Hi Marta, our refrigerator customers still have two people heaving the cooling unit onto the roof of each tall cabinet, and backs are going. I want us to build a hand-guided pneumatic manipulator on a column, with a jaw tool, so that one person can do it. Think 40 machines a year, at about €15,000 each to build. The units weigh up to 60 kg. Each sits in a flat-bottomed tray 540 mm wide and is up to 250 mm high. They wait on flat benches 1.2 m high, with no gap underneath, and go onto roofs up to 2.3 m high that can stick out 200 mm past the tray.

The tool has to reach 2.6 m from the column at any of those heights, and go round and round without unwinding anything. The load must stay level. Lifting should manage 0.4 m/s, moving it should take no more than 50 N at the handles, and the operator works the controls standing on the floor. Lines get re-laid every year and the floors have pipes in them, so no drilling. It stands free inside 1.4 m square, weighs under 1.5 t so a truck can shift it, and has a factor of 1.5 against tipping at full reach with a full load.

The only supply there is shop air, dry, 5 to 7 bar. If the air fails, the load stays up and stays gripped, and the arm doesn't wander off. Nobody should be able to let go of a unit in mid-air. When the operator parks it, it should stay parked.

**Design reasoning**

## What 60 kg at the end of an arm asks for

The reach is 1400 (links) + 160 (elbow head) + 1540 (terminal arm) = 3100 mm with the links level. At ±32.5° it falls to 2881 mm, which is the figure that counts. The lift is 2 × 1400 × sin 32.5° = 1504 mm and takes the toes' undersides from 1.06 to 2.56 m.

I estimate the tool at 50 kg, terminal arm and swivel at 35, elbow head at 30, and links with cylinder at 93.

- Tilting the slew joint: (110 × 3.1 + 35 × 2.5 + 30 × 1.5 + 93 × 0.75) × 9.81 = 5.3 kNm.
- Lifting: 175 kg × 9.81 × 1.4 m = 2.4 kNm, plus about 0.6 for the links: 3.0 kNm.

## Standing up without floor bolts

The feet are 1180 apart, so the machine tips about a line 0.59 m from the column's axis. Beyond that line the load and arm pull with about 385 kg·m. Two 30 mm plates, 1250 square, with walls between them weigh 757 kg. With column and turret (196 and 108 kg) they hold back 1061 × 0.59 = 626 kg·m, a factor of 1.6. With 10 mm plates the base would weigh 267 kg and hold only 337 kg·m: the machine falls over. Plain S235 plate is cheap ballast, which suits the price.

## Choices weighed

| Choice | Taken | Rejected, and why |
|---|---|---|
| Stability | Heavy base | Light base with outriggers: needs more than 1.4 m |
| Lift | Parallelogram on needle bearings | Carriage on the column: rollers 0.4 m apart carry 13 kN each, and 0.5% rolling resistance already costs 130 N |
| Cylinder | 180 bore | 160 bore: 10.1 kN × 0.26 m = 2.6 kNm at 5 bar, under the 3.0 needed |
| Jaws | One fixed, one sliding | Two sliding: a second rail, cylinder and set of lines, against the price |
| Structure | Welded plate and tube | Castings: patterns spread over 40 machines |

## One pressure for the whole lift

The cylinder is pinned 260 below the upper pivot and pushes on lugs 220 below the link's axis. Its lever is 216 mm at the bottom, 260 level and 222 at the top. The weight's lever shrinks by cos 32.5°, which asks for 219 at both ends. One set pressure therefore nearly balances the whole stroke. Two regulators set the empty and loaded balance, at about 3.3 and 4.5 bar.

## What each joint carries

| Joint | Needs | Has |
|---|---|---|
| Slew | 5.3 kNm tilt, endless turning | Two 32018 bearings 116 apart, at most 46 kN each; 90 mm spindle at 74 MPa |
| Lift | 3.0 kNm | 3.3 kNm at 5 bar, 4.0 at 6 |
| Elbow | 2.0 kNm tilt | Two 30211 bearings 108 apart, at most 18 kN each; 270° swing between two stop pegs |
| Swivel | Endless turning, three air lines | 32008 and 32007 bearings, O-rings between air grooves |
| Jaw | Squeeze while the toes carry | 50 bore, 982 N at 5 bar |

The two lower bars, 56 × 20, take the head's 2.2 kNm as compression: 2.2 / (0.15 × cos 32.5°) = 17.4 kN, or 8.7 each. They buckle at 39 kN.

The 194 × 8 column bends by about 0.14° under full load, and the arm sags further. The head, arm flange and tool pedestal are therefore built nose up by 0.1, 0.45 and 0.25°, so that the empty tool hangs level.

Slew and elbow share one caliper design. Parked, they must stand a push of 50 N at the handles on 5 bar. With the handles turned outward, 3.76 m from the column's axis, that asks 188 Nm of the slew brake. On a 320 disc like the elbow's it would hold only 136, so its disc is 480 across and the caliper stands 80 further out: at a friction of 0.3 it holds 2 × 0.3 × 1559 N × 0.225 m = 210 Nm. The elbow needs 110 and has 136.

The elbow's pegs stop it at 135° to either side. At 150° the swivel would come within 770 mm of the column's axis, and the handles, which reach 716 from the swivel, would run 43 into the column. At 135° it stays 1118 away. That leaves 305 to the column and 150 to the reservoir on the turret, room for a hand on the handle.

## Getting under a tray with no gap

Each toe is 5 thick and ramps at 15° from a 0.5 mm tip. It wedges 14 mm under the tray, if the tray's lower edge is rounded enough to let the tip in. The buyer must still be asked for that radius. The jaw opens 70 mm, which leaves the toes 42 wider than the tray.

Gripping takes both hands. A held unit is released only when plungers beside both toes feel a surface; the balance then drops to empty before the jaw opens.

The handles are over a metre long with button stations beside them at two heights, because the tool moves 1.1 m between bench and roof.

## Pieces and processes

| Family | Material | Process and what it asks |
|---|---|---|
| Base plates, walls | S235 | Plasma-cut or sawn, welded, tapped for feet and column |
| Column, turret, links, head, arm, tool frame | S355; handles and some small parts S235 | Laser-cut, sawn, turned or bent, then welded in jigs; pivot holes reamed afterwards |
| Slew and elbow spindles | 42CrMo4 | Turned, seats ground, fillets at shoulders |
| Swivel housing and spindle | C45 | Turned, drilled, ground; ports open into ramped undercuts |
| Link pins | 100Cr6 | Turned, hardened, ground |
| Brake discs, strips | S355, zinc plated | Laser-cut; slots milled |
| Calipers, handle clamps | Aluminium 6061-T6 | Milled from flat bar |
| Valve cases | DC01 | Laser-cut, folded, no corner welds |

At 40 a year nothing justifies dedicated tooling beyond jigs. Cylinders, valves, bearings, rail, feet, button stations and rotary union are catalogue parts.

## Air, with nothing to unwind

Air enters at the column, rises through the slew spindle and crosses a rotary union to the turret cabinet. Four tubes run inside the upper link, with slack at both pivots, and through the elbow spindle. One ends at the elbow brake; three go on to the swivel.

Below 4.7 bar a switch traps the cylinder's air and vents the tool's line, so no release can be given. Check valves keep the grip, and a 1-litre reservoir puts on the slew and elbow brakes. A hose-burst valve sits in the cylinder's port.

## Building and servicing it

Base and column come first, then the slew joint, turret, links, head, cylinder, terminal arm, swivel, and the tool from its own bench. Cabinet and hoses follow. Shims take up the tolerance of the welded forks. Calipers are reset in slots as linings wear. Before service, the reservoir's drain cock must be opened, because the shut-off leaves it charged. The lift cylinder stays charged too, and is bled with the arm on its lower buffer. So does the jaw cylinder, behind its check valves, but it has no bleed yet and needs one.

## Check against the brief

| Target | Verdict |
|---|---|
| 60 kg at 5 bar | Not shown: at the bottom 12.7 kN × 0.216 m = 2.75 kNm stands against 3.0 × cos 32.5° = 2.53, under a tenth more, on estimated masses. Masses and friction must be settled before release |
| Tray 540 wide, unit 250 high | Met: 287 clear at the tightest place |
| Bench 1.2 m, roof 2.3 m | Heights met: 1.06 to 2.56 m. Getting under the tray on the bench is to be tested, once its edge radius is known |
| Roof 200 past the tray | Met: about 240 to the nearest button while the far toe slides out |
| Reach 2.6 m | Met: 2.87 m to the jaws' middle at both ends of the lift |
| Endless turning | Met at slew and swivel |
| Level load | To be tested loaded, once the tilt that 60 kg adds is worked out |
| 0.4 m/s | To be tested with the rise throttled; laid out for 0.49 without. On 5 bar the loaded balance leaves 0.5 bar for losses, and the switch trips after 0.3: the losses must be worked out first |
| 50 N | To be tested, throttle included: each 0.1 bar lost in it adds 47 N to an estimated 30. Only 0.04 bar may go, so valves and line must be sized for that |
| Controls from the floor | Met from bench to roof: one station is always between 0.78 and 1.77 m up |
| No drilling, 1.4 m square | Met: free-standing, 1.26 m over the feet |
| Under 1.5 t | Met: about 1.26 t. How a truck takes hold isn't shown: the base stands 40 mm off the floor, and needs fork room or lifting points |
| Tipping 1.5 | To be tested; 1.6 calculated |
| Air failure, no release in mid-air | Missed at the swivel, which stays free; the rest to be tested |
| Stays parked | Missed; to be tested when changed. At 5 bar the slew and elbow brakes hold a 50 N push at the handles, with 210 Nm against 188 and 136 against 110, but their return springs' share must still be taken off the 210 and the 136. The swivel's does not: the push asks 35 Nm, and it holds 2 × 0.3 × 628 N × 0.072 m = 27. The lift has no parking brake and only floats in balance. Parking must also trap the lift cylinder's air, as an air failure does, and bar release meanwhile: the balance could not drop, and the freed arm would jump up. The valves and lines for both have still to be worked out |
| €15,000 | Not costed; parts and work must be priced before release |

I accept the first of these weak spots; the others must change:

- The far toe does not retract; the operator slides it out sideways.
- The loaded balance must be set to the unit. A much lighter one of the same width sends the arm up into its stop with an estimated 114 J at 6 bar, and the buffer takes ½ × 22 kN × 7.5 mm = 82 J. Buffer and rod end must be inspected afterwards. The top stop needs a buffer that takes the energy at 7 bar, and the rise a throttle that keeps it safe at the handles, which may cost lifting speed.
- If the air fails, the swivel is not braked. Its brake must go on by spring and come off by air. For 35 Nm the spring must press with 35 / (2 × 0.3 × 0.072) = 810 N; spring, cylinder and a valve that works the other way round have still to be worked out.

None of this is in the model below yet. Parking, swivel brake and top stop all hold up its release.

design.py (build123d, millimetres) builds the pieces and their assembly, and ends with product, the parts list, where each made piece names the folder of its shop programs. Its other words: bodies: what moves as one, the first standing still; joins: how the copies of a body hold; joints: a tree, each at 0 in the pose drawn; stops: copies that meet at the end of a range; loops: pins that close a linkage; cables: drawn only; order: each copy with the way it comes from, and how far; show: about six seconds of the product at work; carries: the load of its use; yearly: how many are made in a year; spec: the ratings, loads, sizes and flows of such a product; drives: what moves each axis; tools: tool points with their payload. Part 1 of 5:

FILE: design.py
"""Hand-guided pneumatic column manipulator, with a jaw tool that sets cooling units on refrigerators."""

import math
from collections import defaultdict, namedtuple
from contextlib import contextmanager
from functools import cache

from build123d import *


SLEW, LIFT, ELBOW = 180, 18, -42
LIFT_SWING, ELBOW_SWING = 32.5, 135  # folded further, the elbow would bring the handles against the column
JAW_STROKE, JAW_OPENS = 80, 70  # open, the toes stand 40 wider than the load; the stroke left over keeps it squeezed
HEAD_CAMBER, ARM_CAMBER, TOOL_CAMBER = 0.1, 0.45, 0.25  # head, swivel and beam are built nose up by their sag, so that the empty tool hangs level in every pose

# Base and column
BASE, BASE_CORNER, BASE_T, BASE_Z = 1250, 45, 30, 40
WALL_L, WALL_H, WALL_T, WALL_AT = 1030, 70, 10, 610
FEET = 1180
BASE_TOP = BASE_Z + 2 * BASE_T + WALL_H
FOOT_PLATE, FOOT_PLATE_T, FOOT_BOLTS = 580, 20, 500
COLUMN_D, COLUMN_WALL, COLUMN_TOP = 194, 8, 2200
FLANGE_D, FLANGE_T, FLANGE_PCD, FLANGE_SPIGOT = 290, 20, 250, 150
COLUMN_Z = BASE_TOP + FOOT_PLATE_T
COLUMN_L = COLUMN_TOP - FLANGE_T - COLUMN_Z
GUSSET_R, GUSSET_H, GUSSET_TOP, GUSSET_T = 300, 290, 35, 12
FEED_Z, FEED_HOLE_D, FILTER_Z, FILTER_TURN, FILTER_PAD_T = 2040, 20, 1450, 45, 8  # the air set is behind the column

# Slew joint, heights above the column's top
SLEW_FLANGE_T, SLEW_FOOT_Z, SLEW_FOOT_PCD = 30, 26, 116
SLEW_DISC_Z, SLEW_HOUSING_Z, SLEW_LOWER_Z, SLEW_UPPER_Z = 80, 136, 152, 268
SLEW_SHOULDER_Z, SLEW_SPINDLE_TOP, SLEW_HOUSING_TOP = 220, 324, 328
SLEW_RING_D, SLEW_NECK_D, SLEW_PCD, SLEW_CAP_PCD, SLEW_CAP_T = 210, 164, 186, 152, 8
NIPPLE_Z, NIPPLE_TURN = 200, 150

# Brakes: slew and elbow share the caliper
DISC_BORE, DISC_PCD, STOP_PCD, STOP_HOLES = 112, 132, 230, 12
LINING_T, LINING_GAP, ANVIL_GAP, CALIPER_GAP, CALIPER_T, ROD_OUT = 4, 1, 0.1, 3, 22, 8
Brake = namedtuple("Brake", "disc_d disc_t track lining width height nose anvil throat back square length bolts screw rod stud")
ARM_BRAKE = Brake(320, 8, 145, 28, 75, 50, 95, 128, 164, 188, 75.5, 59, 56.5, 6, 16, 10)  # ISO 21287 cylinder 63 x 10
TOOL_BRAKE = Brake(165, 6, 72, 18, 55, 48, 45, 58, 86, 104, 54.5, 50, 38, 5, 12, 8)  # ISO 21287 cylinder 40 x 5
CALIPER_TOP = CALIPER_GAP + CALIPER_T
SLEW_OUT = 80  # the slew's caliper stands so much further out than the elbow's, on a larger disc, as it has the longer arm to hold
STRIP_W, STRIP_T, STRIP_BOLTS, CALIPER_BOLTS_Z = 70, 15, 48, 0  # the elbow's strip also takes the knock of the stop
STRIP_SLOT = 4  # in these slots a caliper is set until its fixed lining just clears the disc, and set again as that wears
PEG_D, PEG_H, PEG_SLEEVE_D = 30, 26, 70

# Turret
FLOOR_Z, FLOOR_T, FLOOR_FRONT, FLOOR_BACK, FLOOR_W = COLUMN_TOP + SLEW_SHOULDER_Z, 20, 180, -140, 284
CHEEK_IN, CHEEK_T, CHEEK_FRONT, CHEEK_BACK, TURRET_TOP, LEAN = 119, 15, 120, -128, 3035, 4
CHEEK_Z, CHEEK_OUT = FLOOR_Z + FLOOR_T, CHEEK_IN + CHEEK_T
BACK_T, BACK_L = 10, 590
UPPER_Z, LINK_GAP, LEVER = 2980, 150, 260
LOWER_Z, ANCHOR_Z = UPPER_Z - LINK_GAP, UPPER_Z - LEVER
ANCHOR_X = 5  # the cylinder's pin stands ahead of the links' pins, which evens out the weight that hangs under the links
KEEPER_W, KEEPER_T = 64, 6
TANK_X, TANK_Z, TANK_D, TANK_L, TANK_BOLTS, TANK_PAD_T = -22, 2610, 86, 250, 106, 10

# Parallelogram
LINK, LINK_D, LINK_WALL, LINK_OVER, CAP_T = 1400, 114, 6, 50, 4
BOSS_D, PIN_D, NEEDLE_D, NEEDLE_SEAT, THRUST_T, PLAY = 64, 35, 42, 41.98, 2, 0.2  # the seat of a drawn cup is N6
SHIM_T = 1  # each side of every welded fork has shims of 0 to 2 in all, chosen at assembly to leave that play
NEEDLE_L = {"Bar": 16, "Boss": 20}  # one in each end of a lower bar, two in each end of a boss, two in the cylinder's eye
BAR_W, BAR_EYE_D, BAR_T, TIE_X, TIE_D = 56, 70, 20, 1290, 36
BAR_OUT = CHEEK_IN - SHIM_T - THRUST_T - PLAY
BAR_IN = BAR_OUT - BAR_T
LUG_X, LUG_DROP, LUG_L, LUG_T, LUG_R, ROD_PIN_D = 1050, 220, 150, 12, 36, 30  # this drop keeps the balance even over the stroke
EXTENSION_D, EXTENSION_L, EXTENSION_FLATS = 60, 282, 52
LUG_IN = EXTENSION_FLATS / 2 + 2 + PLAY + SHIM_T
PIN_WASHER_D, PIN_WASHER_T = 52, 5
RAM_BORE, RAM_STROKE, RAM_REAR, RAM_CAP, RAM_PISTON, RAM_EYE_W, RAM_ROD = 180, 310, 115, 45, 70, 90, 40
RAM_FRONT = RAM_REAR + 2 * RAM_CAP + RAM_PISTON + RAM_STROKE
RAM_PORT, RAM_VENT, RAM_SPARE, FUSE_L = (66, 40), (46, -46), 15, 35  # the spare stroke lets the stop buffers yield
STOP_X, STOP_Z, STOP_BRACKET_T, STOP_BLOCK, STOP_BLOCK_D, STOP_BLOCK_W, STOP_BOSS_D = 220, 2690, 25, 84, 95, 36, 50
STOP_ROD_L, STOP_ROD_TOP, STOP_THREADS, STOP_BUFFER_D, STOP_BUFFER_H, STOP_WASHER_T = 480, 38, (72, 45), 63, 25, 4  # a buffer lies before each pair of nuts
STOP_Y = CHEEK_OUT + STOP_BRACKET_T + 20
LINK_INLET_X, LINK_OUTLET_X, HOSE_HOLE = 400, 1220, 40  # both holes lie on the link's neutral axis
BUSH_SEAT = 34  # H7, for the flanged bushes of the rod's eye and the stop block

# Elbow head, from its upper pin
HEAD_IN, HEAD_T, HEAD_PLATE_X, HEAD_PLATE_T, HEAD_TOP, HEAD_NOSE = 70, 10, 85, 15, 90, 122
HEAD_OUT = HEAD_IN + HEAD_T
BLOCK_L, BLOCK_W, BLOCK_BOTTOM, BLOCK_TOP = 120, 130, -60, 116  # under the cover
ELBOW_X = HEAD_PLATE_X + HEAD_PLATE_T + BLOCK_L / 2
ELBOW_UPPER_Z, ELBOW_LOWER_Z = 104, -4
BLOCK_BOLTS = [(y, z) for y in (-50, 50) for z in (-38, 20, 72)]
LEVELLERS = [(109, -45), (109, 70)]
COVER_T, COVER_BEVEL, COVER_FRONT, COVER_REAR, COVER_CHIN, COVER_SLOPE, COVER_TAIL = 2, 23, 245, 118, -100, 26, 64
COVER_BOLTS = [(198, -40), (198, 80)]
ELBOW_FLANGE_Z, ELBOW_FLANGE_T, PAD_D, PAD_T, PAD_BOLTS = BLOCK_TOP + ARM_BRAKE.disc_t + 3, 16, 156, 12, (72, 108)

# Terminal arm, from the elbow's axis and the middle of its box
BOX, BOX_WALL, BOX_R, BOX_REAR, BOX_MOUTH, BOX_MITRE = 80, 4, 8, -50, 1060, 55
ARM_Z = ELBOW_FLANGE_Z + ELBOW_FLANGE_T + PAD_T + BOX / 2
REACH, DROP, TUBE_D, TUBE_WALL, TUBE_BEND, TUBE_START = 1540, 613, 70, 3, 400, 860
TUBE_RISE = (BOX - TUBE_D) / 2 - BOX_WALL  # the tube slides in with 2 to spare; its end lies against the roof of the box, where the load presses it
PLUG_WELD_X, PLUG_WELD_D = 885, 16
TUBE_HOLE_UP, TUBE_HOLE_D = 135, 26
TAIL_T, TAIL_Z, TAIL_ROOT, BRAKE_HOLE_X, BRAKE_HOLE_D = 20, 20, 50, 120, 20

# Swivel, heights above the tool's beam
PEDESTAL_H, PEDESTAL_T, TOOL_FLANGE_D, TOOL_FLANGE_T, TOOL_PCD = 38, 12, 106, 10, 88
SWIVEL_FOOT_Z = PEDESTAL_H + PEDESTAL_T
SWIVEL_D, SWIVEL_Z, SWIVEL_TOP, SWIVEL_FLANGE_D, SWIVEL_PCD, ARM_FLANGE_T = 96, 148, 270, 128, 110, 12
SWIVEL_LOWER_Z, SWIVEL_UPPER_Z, SWIVEL_SPINDLE_TOP, NECK_D, SWIVEL_DISC_PCD = 157, 249, 283, 56, 82
O_RINGS = [184 + 14 * k for k in range(4)]
O_RING_D, O_RING_CORD, SEAL_BORE = 34, 2.5, 38.1  # the rings go on after the lower cone, so that its press sleeve never passes over them
UNDERCUT_DEEP, UNDERCUT_W, UNDERCUT_RAMP, INLET_D = 1, 5.5, 20, 5  # each port opens into a ramped undercut, so that no ring meets an edge
Passage = namedtuple("Passage", "tube groove_z inlet_turn outlet_turn")
PASSAGES = [Passage(8, 191, -115, -65), Passage(6, 205, -98, 10), Passage(6, 219, -115, 85)]  # supply, balance pilot, brake pilot
GALLERY_R, GALLERY_D, GALLERY_Z, OUTLET_Z, TOOL_SPIGOT = 10, 8.5, 108, 124, 50
TOOL_BRAKE_TURN, TOOL_STRIP_T, TOOL_STRIP_BOLTS, EAR_BOLTS = 245, 12, [(95, 6), (95, -12)], (69, 83, 97)

# Tool, from the swivel's axis and the top of its beam
BEAM_FAR, BEAM_NEAR = -426, 596
LEG, LEG_X, JAW_TIP = 60, -295, -466
# All of a toe that reaches under the load is a ramp: it wedges in under a tray that stands flat, and slides out without dragging it.
TOE_L, TOE_W, TOE_T, TOE_LIP, TOE_TIP, TOE_RAMP = 90, 96, 5, 24, 0.5, 15
FEELER_W, FEELER_H, FEELER_T, FEELER_BOLTS, FEELER_BACK, FEELER_Z = 24, 60, 12, 22, 33, JAW_TIP + 41
PLUNGER_D, PLUNGER_IN, PLUNGER_OUT = 6, 5, 10  # it stands out under the toe, further than the load tilts one toe above the other
KNEE_L, KNEE_H, KNEE_T = 110, 45, 6
JAW_X, JAW_IN, JAW_T, WEB_T, WEB_H = 265, LEG / 2 + FEELER_T, 6, 8, 165
JAW_PAD_W, JAW_PAD_H, JAW_PAD_T, PAD_PLATE_T, JAW_PAD_BOLTS, JAW_PAD_Z = 56, 80, 5, 5, 50, JAW_TIP + 48
BRIDGE_X, BRIDGE_L, BRIDGE_H, JAW_RAM_Z = 234, 30, 40, -118
RAIL_X, RAIL_Z, RAIL_L, RAIL_PITCH, RAIL_PAD_T, RAIL_H, CARRIAGES = 270, -38, 280, 60, 8, 30, (195, 285)  # behind the beam
SLIDE_T, SEAT_CUT, SEAT_W = 10, 2, 48  # the seats of rail and carriages are milled after welding
COUPLING_D, COUPLING_FLOAT, COUPLING_PLAY = 21, 2.5, 0.4  # the rod floats in the bridge, so that only the rail guides the jaw
SLIDE_Y = BOX / 2 + RAIL_PAD_T + RAIL_H
JAW_RAM_L, JAW_RAM_SQUARE, JAW_RAM_BOLTS, JAW_RAM_OUT, JAW_RAM_PLATE_T = 106 + JAW_STROKE, 65, 46.5, 37, 10  # ISO 15552 cylinder 50 x 80
COUPLING_WASHER_D, COUPLING_WASHER_T, THIN_NUT_H = 36, 4, 8
JAW_RAM_X = BRIDGE_X + BRIDGE_L + COUPLING_WASHER_T + THIN_NUT_H + JAW_RAM_OUT + JAW_OPENS
BUFFER_X, BUFFER_Z, BUFFER_W, BUFFER_H, BUFFER_T, BUFFER_BOLTS = 54, -24, 50, 154, 8, (-20, -60)
CLIP_X, HOSE_Y, CLIP_D, BEAM_SCREWS = 240, -10, 18, [(-10, -52), (165, -66)]
BEAM_WAY_X, LEG_WAY_Z, WAY_D = 440, -330, 14  # two tubes run inside the beam and the fixed leg
POST_X, POST_Y, POST_D, POST_WALL, POST_L = 575, 155, 30, 2.5, 1150
CROSSBAR, CROSSBAR_L, CROSSBAR_WALL = 50, 362, 3
HANDLE_OUT, HANDLE_D, HANDLE_WALL, HANDLE_BEND, STUBS, STUB_COLLAR, STUB_SCREW = 84, 30, 2, 45, (-20, -1128), 25, 38
HANDLE_X, HANDLE_Y, HANDLE_R = POST_X + HANDLE_OUT, POST_Y + HANDLE_OUT, HANDLE_OUT * math.sqrt(2)
BRACE_X, BRACE_Z, BRACE_D, BRACE_WALL, BRACE_BEND, BRACE_TAB, BRACE_TAB_T, SADDLE_T = 385, 50, 22, 2, 45, 45, 4, 20
CLAMP_Z, CLAMP_H, CLAMP_W, CLAMP_SLIT, CLAMP_BOLTS = -405, 20, 40, 2, (-25, 22)
BRACE_Y = HANDLE_Y - CLAMP_W / 2 - BRACE_TAB_T / 2
BRACE_RUN = Vector(HANDLE_X + CLAMP_BOLTS[0] - BRACE_X, 0, CLAMP_Z - BRACE_Z)
STATIONS, STATION_W, STATION_H, STATION_T, STATION_PAD_T, STATION_PORT = (-102, -1046), 50, 120, 30, 5, 17
STATION_BOLTS, STATION_PCD = [(19, 45), (-19, -45)], 9
TIES, TUBE_ASIDE = (-330, -780), 14  # the ties that hold the stations' tubes to the posts

# Valve cabinet on the turret and valve box on the tool: across, up and out from the middle of their backs
SHEET_T, SHEET_R, LID_GAP, LID_LIFT, LID_RIM = 1.5, 1.5, 0.2, 1, 20
Case = namedtuple("Case", "width height depth lid_bolts plate_t plate_bolts")
CABINET = Case(300, 390, 160, (-130, 130), 6, tuple((u, v) for u in (-95, 95) for v in (-110, 172)))
VALVE_BOX = Case(300, 210, 120, (-70, 70), 6, tuple((u, v) for u in (-128, 128) for v in (-60, 60)))
CABINET_UP, VALVE_BOX_X, VALVE_BOX_BOLTS = 380, 518, 90
CABINET_WAYS = {"ram": (-66, -160), "arm": (72, 80), "feed": (75, -155)}  # hose holes through to the turret
CABINET_WAY_D, TANK_WAY, BRAKE_WAY = 32, (110, 100), (52, 70)
BUNDLE_WAY, BRAKE_STATION_WAY, JAW_WAY = (8, 48), (-50, 42), (-40, 52)
JAW_LANES = ((0, -3.5), (0, 3.5), (6, -2.5), (6, 2.5), (-6, -2.5), (-6, 2.5))  # where each of the six tubes lies in its grommet
STATION_WAY = (POST_Y - STATION_PORT, POST_X + POST_D / 2 + STATION_PAD_T + STATION_T / 2 - VALVE_BOX_X)
GAUGE_AT, INDICATORS_AT, REGULATOR_AT = (-95, -55), [(-95, 5), (-95, 42)], (100, -40)


def row(pitch, up=0, **tubes):
    """Push-in ports in a row on top of a valve: across, up and tube."""
    return {name: ((k - (len(tubes) - 1) / 2) * pitch, up, d) for k, (name, d) in enumerate(tubes.items())}


# Bought valves, each one catalogue element with its fittings
Valve = namedtuple("Valve", "kind grams size screw ports")
VALVES = {
    "Check valve": Valve("pneumatic non-return valve G3/8", 300, (100, 40, 45), 5, row(44, inlet=12, outlet=12)),
    "Main manifold": Valve("air distribution manifold, four ports", 420, (110, 36, 45), 5, row(20, inlet=12, medium=8, small=6, large=12)),
    "Pressure switch": Valve("adjustable pneumatic pressure sequence valve 3/2, 2 to 8 bar", 260, (70, 36, 45), 5, row(20, inlet=6, outlet=4)),
    "Safety valve": Valve("5/2 air-piloted valve G3/8, spring return", 480, (120, 40, 45), 5, row(22, pilot=4, run=12, stop=6, inlet=12)),
    "Empty regulator": Valve("precision air regulator G1/4, 0 to 6 bar", 600, (100, 50, 45), 5, row(52, inlet=6, outlet=6)),
    "Shuttle valve": Valve("pneumatic shuttle valve G1/8", 250, (84, 34, 45), 5, row(20, a=6, outlet=6, b=6)),
    "Relay valve": Valve("piloted pressure relay G1/2 with throttle silencer, set to 850 l/min", 900, (90, 84, 45), 5, row(46, -22, outlet=12, inlet=12) | row(0, 26, pilot=6)),
    "Tool manifold": Valve("air distribution manifold, eight ports", 140, (80, 28, 25), 4, row(12, 7, inlet=8, jaw=6, brake=6, regulator=4) | row(12, -7, parking=4, left=4, right=4, sensing=4)),
    "Two hand block": Valve("pneumatic two-hand control block, two inputs, one output", 140, (80, 28, 25), 4, row(18, a=4, outlet=4, b=4)),
    "Brake valve": Valve("bistable 3/2 air-piloted valve", 100, (80, 22, 25), 4, row(14, on=4, inlet=6, outlet=6, off=4)),
    "Jaw valve": Valve("5/3 air-piloted valve, spring centred, with twin piloted check valve", 140, (80, 28, 25), 4, row(11, grip=4, close=6, inlet=6, open=6, release=4)),
    "Threshold sensor": Valve("in-line pneumatic threshold sensor, signal below 0.4 bar", 70, (76, 20, 25), 4, row(12, a=6, inlet=4, outlet=4, b=6)),
    "Jaw throttle": Valve("one-way flow control valve with locknut, 6 mm ports, free from inlet to outlet", 50, (60, 20, 25), 4, row(24, inlet=6, outlet=6)),
    "Load gate": Valve("pneumatic NOT element on its sub-base", 70, (64, 22, 25), 4, row(13, inlet=4, outlet=4, pilot=4)),
    "Hold shuttle": Valve("pneumatic OR element on its sub-base", 60, (64, 20, 25), 4, row(13, a=4, outlet=4, b=4)),
    "Load valve": Valve("3/2 air-piloted valve, spring return, free exhaust", 80, (70, 22, 25), 4, row(14, inlet=4, outlet=6, pilot=4)),
    "Release valve": Valve("3/2 air-piloted selector valve, spring return", 85, (76, 22, 25), 4, row(12, pilot=4, seated=4, outlet=4, free=4)),
    "Release timer": Valve("pneumatic delay valve 0 to 3 s", 90, (64, 26, 25), 4, row(20, inlet=4, outlet=4)),
    "Branch 4": Valve("push-in distributor block, three 4 mm ports", 45, (60, 16, 25), 4, row(12, a=4, b=4, c=4)),
    "Branch 6": Valve("push-in distributor block, three 6 mm ports", 50, (66, 18, 25), 4, row(14, a=6, b=6, c=6)),
    "Load branch": Valve("push-in distributor block, four 4 mm ports", 55, (72, 16, 25), 4, row(12, a=4, b=4, c=4, d=4)),
    "Brake branch": Valve("push-in distributor block, three 6 mm ports and one of 4", 65, (78, 18, 25), 4, row(13, a=6, b=6, c=6, d=4)),
}

# What each valve is called in the circuit, and where it is screwed to its plate: across, up and turn
SEATS = {
    CABINET: {
        "check": ("Check valve", -115, -50, 90),
        "supply": ("Main manifold", -25, -70, 90),
        "switch": ("Pressure switch", -70, 20, 0),
        "alive": ("Branch 4", -60, -30, 270),
        "safety": ("Safety valve", 110, -40, 270),
        "delay": ("Release timer", -65, -95, 270),
        "main": ("Main manifold", -50, 105, 180),
        "empty": ("Empty regulator", -10, 155, 0),
        "balance": ("Shuttle valve", 120, 105, 90),
        "relay": ("Relay valve", 40, -90, 0),
        "park": ("Shuttle valve", 40, 40, 180),
        "brakes": ("Branch 6", -45, 65, 0),
    },
    VALVE_BOX: {
        "manifold": ("Tool manifold", 0, -75, 0),
        "grip": ("Two hand block", -84, 15, 0),
        "release": ("Two hand block", 0, -45, 0),
        "brake": ("Brake valve", -84, -15, 180),
        "braked": ("Brake branch", -84, -75, 0),
        "jaw": ("Jaw valve", 0, 15, 0),
        "throttle": ("Jaw throttle", 84, -75, 0),
        "threshold": ("Threshold sensor", 84, 15, 180),
        "held": ("Branch 4", 84, 75, 180),
        "asked": ("Branch 4", 84, -45, 0),
        "seated": ("Branch 4", 84, -15, 0),
        "gate": ("Load gate", 84, 45, 0),
        "loaded": ("Load branch", -84, 75, 180),
        "load": ("Load valve", 0, -15, 180),
        "hold": ("Hold shuttle", -84, 45, 0),
        "selector": ("Release valve", 0, 75, 180),
        "timer": ("Release timer", 0, 45, 180),
    },
}

# Standard parts
PITCH = {4: 0.7, 5: 0.8, 6: 1, 8: 1.25, 10: 1.5, 12: 1.75, 16: 2, 20: 2.5}
G18, G14, G38, G12 = (9.73, 0.907), (13.16, 1.337), (16.66, 1.337), (20.96, 1.814)  # ISO 228 pipe threads
Taper = namedtuple("Taper", "code bore outside width cone cup roller count angle lean apex middle grams shaft housing root")  # its seats are m5 and N7; root is the shaft's fillet
SLEW_BEARING = Taper("32018", 90, 140, 32, 32, 24, 11.5, 28, 15.8, 14.4, -212, 234.4, (420, 1290), 90.022, 139.97, 2)
ELBOW_BEARING = Taper("30211", 55, 100, 22.75, 21, 18, 10.6, 20, 14.9, 13.1, -154.3, 170.3, (231, 469), 55.018, 99.975, 1.5)
SWIVEL_BEARING = Taper("32008", 40, 68, 19, 19, 14.5, 6.6, 22, 13.9, 12.4, -114.3, 126.2, (89, 181), 40.015, 67.975, 1)
HANGER_BEARING = Taper("32007", 35, 62, 18, 18, 14, 6.1, 21, 16.8, 14.9, -80.8, 92.4, (73, 150), 35.015, 61.975, 1)  # the swivel's upper one
LOCKNUTS = {"Slew": (90, 2, 120, 20), "Elbow": (55, 2, 75, 15.5), "Swivel": (35, 1.5, 53, 12)}  # GUK: thread, pitch, outside, height
RELIEF = 0.2  # between two seats the shaft is so much thinner

EAST, WEST, NORTH, SOUTH, UP, DOWN = (1, 0, 0), (-1, 0, 0), (0, 1, 0), (0, -1, 0), (0, 0, 1), (0, 0, -1)
LOW = (Align.CENTER, Align.CENTER, Align.MIN)


def sin(angle):
    return math.sin(math.radians(angle))


def cos(angle):
    return math.cos(math.radians(angle))


def tan(angle):
    return math.tan(math.radians(angle))


def polar(r, angle, z=0):
    return (r * cos(angle), r * sin(angle), z)


def circle_of(pcd, count, z, first=0):
    return [polar(pcd / 2, first + 360 * k / count, z) for k in range(count)]


def corners_of(length, width, z, x=0):
    return [(x + a * length / 2, b * width / 2, z) for a in (-1, 1) for b in (-1, 1)]


def at_height(z, points):
    return [(x, y, z) for x, y in points]


# A set of like holes: where each enters, and the way it goes in.
Holes = namedtuple("Holes", "d depth along places pitch through sink fit", defaults=(0, True, 0, False))


def tapped(d, depth, along, places, through=False, pitch=None):
    return Holes(d, depth, along, places, pitch or PITCH[d], through)


def countersunk(screw, depth, places):
    return Holes(round(1.1 * screw, 1), depth, DOWN, places, sink=round(2.24 * screw + 0.2, 1))


def bored(d, depth, places):
    return Holes(d, depth, DOWN, places, sink=d + 1.2, fit=True)


def core(h):
    """Diameter and depth of the drill that makes a hole; under a blind thread it goes on for three pitches."""
    return round(round((h.d - h.pitch) * 20) / 20, 2), h.depth + (0 if h.through else 3 * h.pitch)


def drill(sets):
    """Cuts sets of holes into the piece that is being built."""
    for h in sets:
        d, depth = core(h)
        mouths = [Plane(p, z_dir=h.along) for p in h.places]
        with Locations(*mouths):
            Cylinder(h.d / 2, h.depth, align=LOW, mode=Mode.SUBTRACT)
            if depth > h.depth:
                Cylinder(d / 2, depth, align=LOW, mode=Mode.SUBTRACT)
            if h.sink:
                Cone(h.sink / 2, 0, h.sink / 2, align=LOW, mode=Mode.SUBTRACT)
        if not h.through:
            with Locations(*[mouth.offset(depth) for mouth in mouths]):
                Cone(d / 2, 0, d / 2 / tan(59), align=LOW, mode=Mode.SUBTRACT)


# A turned shape: where it starts, then (diameter, up to) for each step outside and inside; a third number is that step's own chamfer.
# A root is the fillet where a seat meets its shoulder: diameter, height and radius.
Round = namedtuple("Round", "start outside inside chamfer roots", defaults=((), 1, ()))


def is_groove(steps, k):
    return 0 < k < len(steps) - 1 and steps[k][1] - steps[k - 1][1] < 7 and steps[k][0] < min(steps[k - 1][0], steps[k + 1][0])


def contour(shape, side):
    """The (radius, z) corners of a turned shape, outside (1) or inside (-1), with a lead-in on every open edge."""
    steps, z, points = shape.outside if side > 0 else shape.inside, shape.start, []
    for k, (d, end, *own) in enumerate(steps):
        for near, at, way in ((k - 1, z, 1), (k + 1, end, -1)):
            rise = side * (d - steps[near][0]) / 2 if 0 <= near < len(steps) else 9
            c = 0 if rise <= 0 or (side > 0 and is_groove(steps, near)) else min(own[0] if own else shape.chamfer, rise / 2)
            points += [(d / 2 - side * c, at), (d / 2, at + way * c)][::way] if c else [(d / 2, at)]
        z = end
    return points


def turned(shape):
    """The half section of a turned shape, to be revolved about Z."""
    outside = contour(shape, 1)
    inside = contour(shape, -1) or [(0, outside[0][1]), (0, outside[-1][1])]
    with BuildSketch(Plane.XZ) as section:
        Polygon(*outside, *inside[::-1], align=None)
        for d, z, radius in shape.roots:
            fillet(section.vertices().sort_by_distance((d / 2, z, 0))[0], radius)
    return section.sketch


def outline(points, radius=0):
    """A plate's outline, with its corners rounded."""
    with BuildSketch() as plate:
        Polygon(*points, align=None)
        if radius:
            fillet(plate.vertices(), radius)
    return plate.sketch


def box_section(size, wall, radius, plane):
    with BuildSketch(plane) as section:
        RectangleRounded(size, size, radius)
        RectangleRounded(size - 2 * wall, size - 2 * wall, radius - wall, mode=Mode.SUBTRACT)
    return section.sketch


def tube_section(d, wall, plane=Plane.XY):
    with BuildSketch(plane) as section:
        Circle(d / 2)
        Circle(d / 2 - wall, mode=Mode.SUBTRACT)
    return section.sketch


def folded_section(points, t, r, plane):
    """A strip of sheet whose outer face runs through the points, turning left at each, bent to the inner radius r."""
    outer = [Vector(*p) for p in points]
    normals = [Vector(0, 0, 1).cross((b - a).normalized()) for a, b in zip(outer, outer[1:])]
    inner = [p + (a + b) * (t / (1 + a.dot(b))) for p, a, b in zip(outer, normals[:1] + normals, normals + normals[-1:])]
    with BuildSketch(plane) as section:
        with BuildLine():
            FilletPolyline(*outer, radius=r + t)
            FilletPolyline(*inner, radius=r)
            Line(outer[0], inner[0])
            Line(outer[-1], inner[-1])
        make_face()
    return section.sketch


# ---------------------------------------------------------------- base and column

def base_outline():
    with BuildSketch() as plate:
        Rectangle(BASE, BASE)
        chamfer(plate.vertices(), BASE_CORNER)
    return plate.sketch


BASE_BOTTOM_HOLES = [tapped(16, BASE_T, DOWN, corners_of(FEET, FEET, BASE_T), through=True)]
BASE_TOP_HOLES = [tapped(20, BASE_T, DOWN, corners_of(FOOT_BOLTS, FOOT_BOLTS, BASE_T), through=True)]  # they take lifting eyes before the column goes on


def make_base_bottom():
    with BuildPart() as plate:
        extrude(base_outline(), BASE_T)
        drill(BASE_BOTTOM_HOLES)
    return plate.part


def make_base_top():
    with BuildPart() as plate:
        extrude(base_outline(), BASE_T)
        drill(BASE_TOP_HOLES)
    return plate.part


def make_base_wall():
    with BuildPart() as wall:
        Box(WALL_L, WALL_H, WALL_T, align=LOW)
    return wall.part


def make_foot_plate():
    with BuildPart() as plate:
        with BuildSketch():
            RectangleRounded(FOOT_PLATE, FOOT_PLATE, 20)
            Circle(30, mode=Mode.SUBTRACT)  # drains the column
            with GridLocations(FOOT_BOLTS, FOOT_BOLTS, 2, 2):
                Circle(11, mode=Mode.SUBTRACT)
        extrude(amount=FOOT_PLATE_T)
    return plate.part


COLUMN_HOLES = [Holes(FEED_HOLE_D, 2 * COLUMN_WALL, WEST, [(COLUMN_D / 2, 0, FEED_Z - COLUMN_Z)])]


def make_column():
    with BuildPart() as column:
        extrude(tube_section(COLUMN_D, COLUMN_WALL), COLUMN_L)
        drill(COLUMN_HOLES)
    return column.part


def make_gusset():
    root, snipe = COLUMN_D / 2, 14
    with BuildPart() as gusset:
        extrude(outline([(root + snipe, 0), (GUSSET_R, 0), (GUSSET_R, snipe), (root + GUSSET_TOP, GUSSET_H), (root, GUSSET_H), (root, snipe)]), GUSSET_T)
    return gusset.part


COLUMN_FLANGE_HOLES = [Holes(17.5, FLANGE_T, DOWN, circle_of(FLANGE_PCD, 8, FLANGE_T, 22.5))]


def make_column_flange():
    with BuildPart() as flange:
        extrude(tube_section(FLANGE_D, (FLANGE_D - FLANGE_SPIGOT) / 2), FLANGE_T)
        drill(COLUMN_FLANGE_HOLES)
    return flange.part


FILTER_BOLTS = [(-35, 32), (35, 32)]
FILTER_PAD_HOLES = [tapped(6, FILTER_PAD_T, DOWN, at_height(FILTER_PAD_T, FILTER_BOLTS), through=True)]


def make_filter_pad():
    with BuildPart() as pad:
        with BuildSketch():
            RectangleRounded(96, 96, 8)
        extrude(amount=FILTER_PAD_T)
        drill(FILTER_PAD_HOLES)
    return pad.part


# ---------------------------------------------------------------- slew joint

SLEW_FLANGE = Round(-5, [(FLANGE_SPIGOT - 0.4, 0), (FLANGE_D, SLEW_FLANGE_T)], [(50, SLEW_FOOT_Z), (FLANGE_SPIGOT, SLEW_FLANGE_T)])
SLEW_FLANGE_HOLES = [Holes(17.5, SLEW_FLANGE_T, DOWN, circle_of(FLANGE_PCD, 8, SLEW_FLANGE_T, 22.5)),
                     Holes(13.5, SLEW_FOOT_Z + 5, DOWN, circle_of(SLEW_FOOT_PCD, 8, SLEW_FOOT_Z, 22.5))]


def make_slew_flange():
    with BuildPart() as flange:
        revolve(turned(SLEW_FLANGE), Axis.Z)
        drill(SLEW_FLANGE_HOLES)
    return flange.part


SLEW_NUT_Z = SLEW_UPPER_Z + SLEW_BEARING.width
SLEW_SPINDLE = Round(SLEW_FOOT_Z, [(FLANGE_SPIGOT - 0.1, SLEW_DISC_Z), (110, SLEW_LOWER_Z), (SLEW_BEARING.shaft, SLEW_LOWER_Z + SLEW_BEARING.width + 2),
                                   (SLEW_BEARING.bore - RELIEF, SLEW_UPPER_Z), (SLEW_BEARING.shaft, SLEW_NUT_Z - 5), (86.5, SLEW_NUT_Z - 1), (90, SLEW_SPINDLE_TOP, 1.5)],
                     [(15.3, SLEW_SPINDLE_TOP, 0)], roots=[(SLEW_BEARING.shaft, SLEW_LOWER_Z, SLEW_BEARING.root)])  # the bore is the air passage
SLEW_SPINDLE_PORTS = [Holes(d, 12, way, [(0, 0, z)], pitch) for (d, pitch), way, z in ((G12, UP, SLEW_FOOT_Z), (G38, DOWN, SLEW_SPINDLE_TOP))]
SLEW_SPINDLE_WAY = Holes(19.2, 170, UP, [(0, 0, SLEW_FOOT_Z)], through=False)
SLEW_SPINDLE_HOLES = [tapped(12, 24, UP, circle_of(SLEW_FOOT_PCD, 8, SLEW_FOOT_Z, 22.5)), tapped(8, 16, DOWN, circle_of(DISC_PCD, 4, SLEW_DISC_Z, 45))]


def make_slew_spindle():
    with BuildPart() as spindle:
        revolve(turned(SLEW_SPINDLE), Axis.Z)
        drill([SLEW_SPINDLE_WAY, *SLEW_SPINDLE_PORTS, *SLEW_SPINDLE_HOLES])
    return spindle.part


SLEW_HOUSING = Round(SLEW_HOUSING_Z, [(SLEW_RING_D, SLEW_SHOULDER_Z), (SLEW_NECK_D - 0.4, SLEW_HOUSING_TOP)],
                     [(SLEW_BEARING.housing, SLEW_LOWER_Z + SLEW_BEARING.width), (126, SLEW_UPPER_Z), (SLEW_BEARING.housing, SLEW_HOUSING_TOP)])
NIPPLE_AT, NIPPLE_IN = [polar(SLEW_RING_D / 2, NIPPLE_TURN, NIPPLE_Z)], polar(-1, NIPPLE_TURN)
SLEW_HOUSING_HOLES = [tapped(10, 22, DOWN, circle_of(SLEW_PCD, 12, SLEW_SHOULDER_Z, 15)), tapped(5, 10, DOWN, circle_of(SLEW_CAP_PCD, 4, SLEW_HOUSING_TOP, 45)),
                      Holes(5, 45, NIPPLE_IN, NIPPLE_AT), tapped(6, 9, NIPPLE_IN, NIPPLE_AT, through=True)]  # grease goes in between the bearings


def make_slew_housing():
    with BuildPart() as housing:
        revolve(turned(SLEW_HOUSING), Axis.Z)
        drill(SLEW_HOUSING_HOLES)
    return housing.part


SLEW_CAP = Round(-3, [(SLEW_BEARING.outside - 0.1, 0), (SLEW_NECK_D - 1, SLEW_CAP_T)], [(30, SLEW_CAP_T)], 0.5)
SLEW_CAP_HOLES = [Holes(5.5, SLEW_CAP_T, DOWN, circle_of(SLEW_CAP_PCD, 4, SLEW_CAP_T, 45))]


def make_slew_cap():
    with BuildPart() as cap:
        revolve(turned(SLEW_CAP), Axis.Z)
        drill(SLEW_CAP_HOLES)
    return cap.part


# ---------------------------------------------------------------- brakes; a caliper's z = 0 is the face of the disc that its piston presses

ARM_DISC_HOLES = [countersunk(8, ARM_BRAKE.disc_t, circle_of(DISC_PCD, 4, ARM_BRAKE.disc_t, 45))]
PEGS_AT = [polar(ARM_BRAKE.track, 90 + turn) for turn in (15, -15)]  # for the lower and the upper end of the elbow's range


def brake_disc(out, pegs):
    """Further pegs in its ring of holes narrow the swing."""
    with BuildPart() as disc:
        with BuildSketch():
            Circle(ARM_BRAKE.disc_d / 2 + out)
            Circle(DISC_BORE / 2, mode=Mode.SUBTRACT)
            with Locations(*circle_of(STOP_PCD + 2 * out, STOP_HOLES, 0), *pegs):
                Circle(6.5, mode=Mode.SUBTRACT)
        extrude(amount=ARM_BRAKE.disc_t)
        drill(ARM_DISC_HOLES)
    return disc.part


def make_arm_disc():
    return brake_disc(SLEW_OUT, [])


def make_elbow_disc():
    return brake_disc(0, PEGS_AT)


TOOL_DISC_HOLES = [countersunk(5, TOOL_BRAKE.disc_t, circle_of(SWIVEL_DISC_PCD, 4, TOOL_BRAKE.disc_t, 45))]


def make_tool_disc():
    with BuildPart() as disc:
        extrude(tube_section(TOOL_BRAKE.disc_d, (TOOL_BRAKE.disc_d - NECK_D) / 2 - 2), TOOL_BRAKE.disc_t)
        drill(TOOL_DISC_HOLES)
    return disc.part


def anvil_face(brake):
    return -brake.disc_t - ANVIL_GAP - LINING_T


def caliper_section(b):
    anvil = anvil_face(b)
    with BuildSketch(Plane.XZ) as section:
        Polygon((b.anvil, CALIPER_TOP - b.height), (b.back, CALIPER_TOP - b.height), (b.back, CALIPER_TOP), (b.nose, CALIPER_TOP), (b.nose, CALIPER_GAP),
                (b.throat, CALIPER_GAP), (b.throat, anvil), (b.anvil, anvil), align=None)
    return section.sketch


def caliper_holes(b):
    return [bored(b.lining, CALIPER_T, [(b.track, 0, CALIPER_TOP)]), tapped(b.screw, 13, DOWN, corners_of(b.bolts, b.bolts, CALIPER_TOP, b.track))]


ARM_CALIPER_HOLES = caliper_holes(ARM_BRAKE) + [tapped(8, 16, WEST, [(ARM_BRAKE.back, side * STRIP_BOLTS / 2, CALIPER_BOLTS_Z) for side in (-1, 1)])]
TOOL_CALIPER_HOLES = caliper_holes(TOOL_BRAKE) + [tapped(6, 13, SOUTH, [(x, TOOL_BRAKE.width / 2, z) for x, z in TOOL_STRIP_BOLTS])]


def make_arm_caliper():
    with BuildPart() as caliper:
        extrude(caliper_section(ARM_BRAKE), ARM_BRAKE.width / 2, both=True)
        drill(ARM_CALIPER_HOLES)
    return caliper.part


def make_tool_caliper():
    with BuildPart() as caliper:
        extrude(caliper_section(TOOL_BRAKE), TOOL_BRAKE.width / 2, both=True)
        drill(TOOL_CALIPER_HOLES)
    return caliper.part


def shoe(b):
    shoulder = CALIPER_TOP - ROD_OUT
    return Round(LINING_GAP + LINING_T, [(b.lining - 0.1, shoulder), (b.stud - 2.2, shoulder + 3), (b.stud, shoulder + 12, 1)], (), 0.5)


def make_arm_shoe():
    with BuildPart() as part:
        revolve(turned(shoe(ARM_BRAKE)), Axis.Z)
    return part.part


def make_tool_shoe():
    with BuildPart() as part:
        revolve(turned(shoe(TOOL_BRAKE)), Axis.Z)
    return part.part


SLEW_DISC_FACE = COLUMN_TOP + SLEW_DISC_Z + ARM_BRAKE.disc_t
ELBOW_DISC_FACE = BLOCK_TOP + ARM_BRAKE.disc_t - ARM_Z
SLEW_STRIP_RISE = FLOOR_Z + FLOOR_T / 2 - SLEW_DISC_FACE
ELBOW_STRIP_RISE = TAIL_Z - ELBOW_DISC_FACE


def strip_bolts(z):
    return [(side * STRIP_BOLTS / 2, z) for side in (-1, 1)]


STRIP_SLOTS = strip_bolts(CALIPER_BOLTS_Z)
SLEW_STRIP_HOLES = [Holes(9, STRIP_T, DOWN, at_height(STRIP_T, strip_bolts(SLEW_STRIP_RISE)))]
ELBOW_STRIP_HOLES = [tapped(8, 18, SOUTH, at_height(STRIP_T / 2, strip_bolts(ELBOW_STRIP_RISE)))]  # its end is drawn up under the tail, where no knock can tilt it


def hanger_strip(top, holes):
    half, low = STRIP_W / 2, CALIPER_BOLTS_Z - 20
    with BuildPart() as strip:
        with BuildSketch():
            add(outline([(-half, low), (half, low), (half, top), (-half, top)], 3))
            with Locations(*STRIP_SLOTS):
                SlotCenterToCenter(STRIP_SLOT, 9, rotation=90, mode=Mode.SUBTRACT)
        extrude(amount=STRIP_T)
        drill(holes)
    return strip.part


def make_slew_strip():
    return hanger_strip(SLEW_STRIP_RISE + 12, SLEW_STRIP_HOLES)


def make_elbow_strip():
    return hanger_strip(ELBOW_STRIP_RISE, ELBOW_STRIP_HOLES)


TOOL_DISC_FACE = SWIVEL_Z - TOOL_BRAKE.disc_t
TOOL_STRIP_SLOTS = [(x, TOOL_DISC_FACE - z) for x, z in TOOL_STRIP_BOLTS]
TOOL_STRIP_FEET = [(x, PEDESTAL_H + PEDESTAL_T / 2) for x in EAR_BOLTS]
TOOL_STRIP_HOLES = [Holes(6.6, TOOL_STRIP_T, DOWN, at_height(TOOL_STRIP_T, TOOL_STRIP_FEET))]


def make_tool_strip():
    inner, outer, low, top = EAR_BOLTS[0] - 9, EAR_BOLTS[-1] + 9, PEDESTAL_H - 4, TOOL_DISC_FACE + 24
    with BuildPart() as strip:
        with BuildSketch():
            add(outline([(inner, low), (outer, low), (outer, top), (TOOL_BRAKE.throat - 2, top), (TOOL_BRAKE.throat - 2, TOOL_DISC_FACE - 10), (inner, SWIVEL_FOOT_Z + 10)], 3))
            with Locations(*TOOL_STRIP_SLOTS):
                SlotCenterToCenter(STRIP_SLOT, 6.6, rotation=90, mode=Mode.SUBTRACT)
        extrude(amount=TOOL_STRIP_T)
        drill(TOOL_STRIP_HOLES)
    return strip.part


STOP_PEG = Round(0, [(PEG_D, PEG_H)])
STOP_PEG_HOLES = [tapped(12, PEG_H, DOWN, [(0, 0, PEG_H)], through=True)]


def make_stop_peg():
    with BuildPart() as peg:
        revolve(turned(STOP_PEG), Axis.Z)
        drill(STOP_PEG_HOLES)
    return peg.part


# ---------------------------------------------------------------- turret

TURRET_FLOOR_HOLES = [Holes(11, FLOOR_T, DOWN, circle_of(SLEW_PCD, 12, FLOOR_T, 15)),
                      tapped(8, 16, EAST, [(-ARM_BRAKE.back - SLEW_OUT, side * STRIP_BOLTS / 2, FLOOR_T / 2) for side in (-1, 1)])]


def make_turret_floor():
    half, tail = FLOOR_W / 2, -ARM_BRAKE.back - SLEW_OUT
    with BuildPart() as floor:
        with BuildSketch():
            add(outline([(FLOOR_FRONT, -half), (FLOOR_FRONT, half), (FLOOR_BACK, half), (FLOOR_BACK, 50), (tail, 42), (tail, -42), (FLOOR_BACK, -50), (FLOOR_BACK, -half)], 10))
            Circle(SLEW_NECK_D / 2, mode=Mode.SUBTRACT)
        extrude(amount=FLOOR_T)
        drill(TURRET_FLOOR_HOLES)
    return floor.part


KEEPER_Z = (UPPER_Z + LOWER_Z) / 2
TURRET_CHEEK_HOLES = [bored(PIN_D, CHEEK_T, [(x, z - CHEEK_Z, CHEEK_T) for x, z in ((0, UPPER_Z), (0, LOWER_Z), (ANCHOR_X, ANCHOR_Z))]),
                      tapped(8, CHEEK_T, DOWN, [(0, KEEPER_Z - CHEEK_Z, CHEEK_T)], through=True)]


def make_turret_cheek():
    height = TURRET_TOP - CHEEK_Z
    with BuildPart() as cheek:
        with BuildSketch() as plate:
            Polygon((CHEEK_BACK, 0), (CHEEK_FRONT, 0), (CHEEK_FRONT, height - 15), (CHEEK_BACK + height * tan(LEAN), height), align=None)
            fillet(plate.vertices().sort_by(Axis.Y)[2:], 12)
        extrude(amount=CHEEK_T)
        drill(TURRET_CHEEK_HOLES)
    return cheek.part


TURRET_BACK_HOLES = [tapped(8, BACK_T, DOWN, at_height(BACK_T, CABINET.plate_bolts), through=True)]


def make_turret_back():
    with BuildPart() as back:
        with BuildSketch():
            with Locations((0, BACK_L / 2 - CABINET_UP)):
                Rectangle(2 * CHEEK_IN, BACK_L)
            with Locations(*CABINET_WAYS.values()):
                Circle(CABINET_WAY_D / 2, mode=Mode.SUBTRACT)
        extrude(amount=BACK_T)
        drill(TURRET_BACK_HOLES)
    return back.part


STOP_BRACKET_HOLES = [bored(BUSH_SEAT, STOP_BRACKET_T, [(0, 0, STOP_BRACKET_T)])]


def make_stop_bracket():
    root = CHEEK_FRONT - 45 - STOP_X
    with BuildPart() as bracket:
        extrude(outline([(root, -35), (36, -35), (36, 35), (root, 35)]), STOP_BRACKET_T)
        drill(STOP_BRACKET_HOLES)
    return bracket.part


TANK_PAD_HOLES = [tapped(6, TANK_PAD_T, DOWN, [(0, side * TANK_BOLTS / 2, TANK_PAD_T) for side in (-1, 1)], through=True)]


def make_tank_pad():
    with BuildPart() as pad:
        with BuildSketch():
            RectangleRounded(60, TANK_BOLTS + 60, 8)
        extrude(amount=TANK_PAD_T)
        drill(TANK_PAD_HOLES)
    return pad.part


def make_keeper():
    with BuildPart() as keeper:
        with BuildSketch():
            RectangleRounded(KEEPER_W, LINK_GAP + KEEPER_W, 26)
            with GridLocations(0, LINK_GAP, 1, 2):
                Circle(6.5, mode=Mode.SUBTRACT)
            Circle(4.5, mode=Mode.SUBTRACT)
        extrude(amount=KEEPER_T)
    return keeper.part


# ---------------------------------------------------------------- parallelogram

def pin_shape(d, half):
    return Round(-half, [(d - 0.02, half)])


def pin_holes(shape):
    return [tapped(12, 26, way, [(0, 0, z)]) for way, z in ((UP, shape.start), (DOWN, -shape.start))]


TURRET_PIN, HEAD_PIN, LOWER_PIN, ROD_PIN = pin_shape(PIN_D, CHEEK_OUT), pin_shape(PIN_D, HEAD_OUT), pin_shape(PIN_D, CHEEK_IN - SHIM_T), pin_shape(ROD_PIN_D, LUG_IN + LUG_T)


def link_pin(shape):
    with BuildPart() as pin:
        revolve(turned(shape), Axis.Z)
        drill(pin_holes(shape))
    return pin.part


def make_turret_pin():
    return link_pin(TURRET_PIN)


def make_head_pin():
    return link_pin(HEAD_PIN)


def make_lower_pin():
    return link_pin(LOWER_PIN)


def make_rod_pin():
    return link_pin(ROD_PIN)


def make_pin_washer():
    with BuildPart() as washer:
        extrude(tube_section(PIN_WASHER_D, (PIN_WASHER_D - 13) / 2), PIN_WASHER_T)
    return washer.part


def make_thrust_washer():
    with BuildPart() as washer:
        extrude(tube_section(56, (56 - PIN_D - 0.4) / 2), THRUST_T)
    return washer.part


SLEEVE_D, SLEEVE_WALL = 48, 6
BAR_SLEEVE_L, ANCHOR_SLEEVE_L, HEAD_SLEEVE_L = 2 * BAR_IN - 4 * PLAY, CHEEK_IN - SHIM_T - RAM_EYE_W / 2 - PLAY, BAR_IN - HEAD_OUT - SHIM_T - THRUST_T - PLAY


def sleeve(length):
    with BuildPart() as part:
        extrude(tube_section(SLEEVE_D, SLEEVE_WALL), length)
    return part.part


def make_bar_sleeve():
    return sleeve(BAR_SLEEVE_L)


def make_anchor_sleeve():
    return sleeve(ANCHOR_SLEEVE_L)


def make_head_sleeve():
    return sleeve(HEAD_SLEEVE_L)


UPPER_TUBE_HOLES = [Holes(BOSS_D, LINK_D, SOUTH, [(x, LINK_D / 2, 0) for x in (0, LINK)]), Holes(STOP_BOSS_D, LINK_D, SOUTH, [(STOP_X, LINK_D / 2, 0)]),
                    Holes(HOSE_HOLE, 15, NORTH, [(x, -LINK_D / 2, 0) for x in (LINK_INLET_X, LINK_OUTLET_X)])]


def make_upper_tube():
    with BuildPart() as tube:
        extrude(tube_section(LINK_D, LINK_WALL, Plane.YZ.offset(-LINK_OVER)), LINK + 2 * LINK_OVER)
        drill(UPPER_TUBE_HOLES)
    return tube.part


def make_tube_cap():
    with BuildPart() as cap:
        Cylinder(LINK_D / 2 - LINK_WALL - 0.2, CAP_T, align=LOW)
    return cap.part


BOSS_SEAT_L = 2 * NEEDLE_L["Boss"] + 3


def boss_shape(half):
    return Round(-half, [(BOSS_D - 0.2, half)], [(NEEDLE_SEAT, BOSS_SEAT_L - half), (38, half - BOSS_SEAT_L), (NEEDLE_SEAT, half)], 0.5)

TURRET_BOSS, HEAD_BOSS = boss_shape(BAR_OUT), boss_shape(HEAD_IN - SHIM_T - THRUST_T - PLAY)


def make_turret_boss():
    with BuildPart() as boss:
        revolve(turned(TURRET_BOSS), Axis.Z)
    return boss.part


def make_head_boss():
    with BuildPart() as boss:
        revolve(turned(HEAD_BOSS), Axis.Z)
    return boss.part


ROD_END_W = 21
STOP_BOSS_END = STOP_Y - ROD_END_W / 2
STOP_BOSS = Round(-LINK_D / 2 - 4, [(STOP_BOSS_D - 0.2, STOP_BOSS_END - 8), (24, STOP_BOSS_END)])
STOP_BOSS_HOLES = [tapped(16, 30, DOWN, [(0, 0, STOP_BOSS_END)])]


def make_stop_boss():
    with BuildPart() as boss:
        revolve(turned(STOP_BOSS), Axis.Z)
        drill(STOP_BOSS_HOLES)
    return boss.part


ROD_LUG_HOLES = [bored(ROD_PIN_D, LUG_T, [(0, -LUG_DROP, LUG_T)])]


def make_rod_lug():
    top = -math.sqrt((LINK_D / 2) ** 2 - LUG_IN ** 2)
    with BuildPart() as lug:
        with BuildSketch():
            Polygon((-LUG_R, -LUG_DROP), (LUG_R, -LUG_DROP), (LUG_L * 0.65, top - 40), (LUG_L * 0.65, top), (-LUG_L * 0.35, top), (-LUG_L * 0.35, top - 40), align=None)
            with Locations((0, -LUG_DROP)):
                Circle(LUG_R)
        extrude(amount=LUG_T)
        drill(ROD_LUG_HOLES)
    return lug.part


LOWER_BAR_HOLES = [bored(NEEDLE_SEAT, BAR_T, [(x, 0, BAR_T) for x in (0, LINK)]), Holes(13, BAR_T, DOWN, [(TIE_X, 0, BAR_T)])]


def make_lower_bar():
    with BuildPart() as bar:
        with BuildSketch() as plate:
            Rectangle(LINK, BAR_W, align=(Align.MIN, Align.CENTER))
            with Locations((0, 0), (LINK, 0)):
                Circle(BAR_EYE_D / 2)
            fillet([v for v in plate.vertices() if 0 < v.X < LINK and abs(v.Y) > 1], 60)
        extrude(amount=BAR_T)
        drill(LOWER_BAR_HOLES)
    return bar.part


BAR_TIE = Round(-BAR_IN, [(TIE_D, BAR_IN)])


def make_bar_tie():
    return link_pin(BAR_TIE)


EXTENSION_END, EXTENSION_NECK = EXTENSION_L + 30, EXTENSION_L - 40
ROD_EXTENSION = Round(0, [(EXTENSION_D, EXTENSION_END)], (), 2)
EXTENSION_THREAD = [tapped(36, 54, UP, [(0, 0, 0)], True, 2), Holes(34, 62, UP, [(0, 0, 0)])]  # thread, and its core with a flat floor
EXTENSION_EYE = [Holes(BUSH_SEAT, EXTENSION_FLATS, SOUTH, [(0, EXTENSION_FLATS / 2, EXTENSION_L)], sink=BUSH_SEAT + 1, fit=True)]


def make_rod_extension():
    with BuildPart() as extension:
        revolve(turned(ROD_EXTENSION), Axis.Z)
        with Locations(*[(0, side * (EXTENSION_FLATS / 2 + 5), EXTENSION_NECK) for side in (-1, 1)]):
            Box(EXTENSION_D, 10, EXTENSION_END, align=LOW, mode=Mode.SUBTRACT)
        drill(EXTENSION_THREAD + EXTENSION_EYE)
    return extension.part


STOP_BLOCK_SHAPE = Round(CHEEK_OUT - PLAY - STOP_Y, [(29.96, CHEEK_OUT + STOP_BRACKET_T + 2.1 - STOP_Y), (STOP_BLOCK_D, STOP_BLOCK_W / 2)])
STOP_BLOCK_THREAD = [tapped(12, 23, UP, [(0, 0, STOP_BLOCK_SHAPE.start)])]
STOP_BLOCK_WAY = [Holes(16.3, STOP_BLOCK, SOUTH, [(0, STOP_BLOCK / 2, 0)])]


def make_stop_block():
    with BuildPart() as block:
        revolve(turned(STOP_BLOCK_SHAPE), Axis.Z)
        with Locations(*[(0, side * (STOP_BLOCK / 2 + 5), 0) for side in (-1, 1)]):
            Box(STOP_BLOCK_D, 10, STOP_BLOCK_D, mode=Mode.SUBTRACT)
        drill(STOP_BLOCK_THREAD + STOP_BLOCK_WAY)
    return block.part


STOP_ROD = Round(-STOP_ROD_L, [(16, 0, 1.5)])  # bright bar, threaded only at its ends


def make_stop_rod():
    with BuildPart() as rod:
        revolve(turned(STOP_ROD), Axis.Z)
    return rod.part


def make_stop_washer():
    with BuildPart() as washer:
        extrude(tube_section(STOP_BUFFER_D + 3, (STOP_BUFFER_D + 3 - 17) / 2), STOP_WASHER_T)
    return washer.part


# ---------------------------------------------------------------- elbow head

HEAD_CHEEK_HOLES = [bored(PIN_D, HEAD_T, [polar(r, -90 - HEAD_CAMBER, HEAD_T) for r in (0, LINK_GAP)]), tapped(10, HEAD_T, DOWN, at_height(HEAD_T, LEVELLERS), through=True)]


def make_head_cheek():
    with BuildPart() as cheek:
        extrude(outline([(-42, -LINK_GAP - 42), (42, -LINK_GAP - 42), (HEAD_NOSE, BLOCK_BOTTOM - 4), (HEAD_NOSE, HEAD_TOP), (62, HEAD_TOP), (42, 48), (-42, 48)], 14), HEAD_T)
        drill(HEAD_CHEEK_HOLES)
    return cheek.part


HEAD_PLATE_HOLES = [Holes(13.5, HEAD_PLATE_T, DOWN, at_height(HEAD_PLATE_T, BLOCK_BOLTS))]


def make_head_plate():
    with BuildPart() as plate:
        extrude(outline([(-HEAD_IN, BLOCK_BOTTOM + 2), (HEAD_IN, BLOCK_BOTTOM + 2), (HEAD_IN, HEAD_TOP), (-HEAD_IN, HEAD_TOP)]), HEAD_PLATE_T)
        drill(HEAD_PLATE_HOLES)
    return plate.part


ELBOW_BORE = Round(BLOCK_BOTTOM, [], [(ELBOW_BEARING.housing, ELBOW_LOWER_Z), (88, ELBOW_UPPER_Z - ELBOW_BEARING.width), (ELBOW_BEARING.housing, BLOCK_TOP)])
ELBOW_BLOCK_HOLES = [tapped(12, 23, EAST, [(-BLOCK_L / 2, y, z) for y, z in BLOCK_BOLTS]), tapped(8, 14, DOWN, circle_of(DISC_PCD, 4, BLOCK_TOP, 45)),
                     *[tapped(5, 10, (0, -side, 0), [(x - ELBOW_X, side * BLOCK_W / 2, z) for x, z in COVER_BOLTS]) for side in (-1, 1)]]
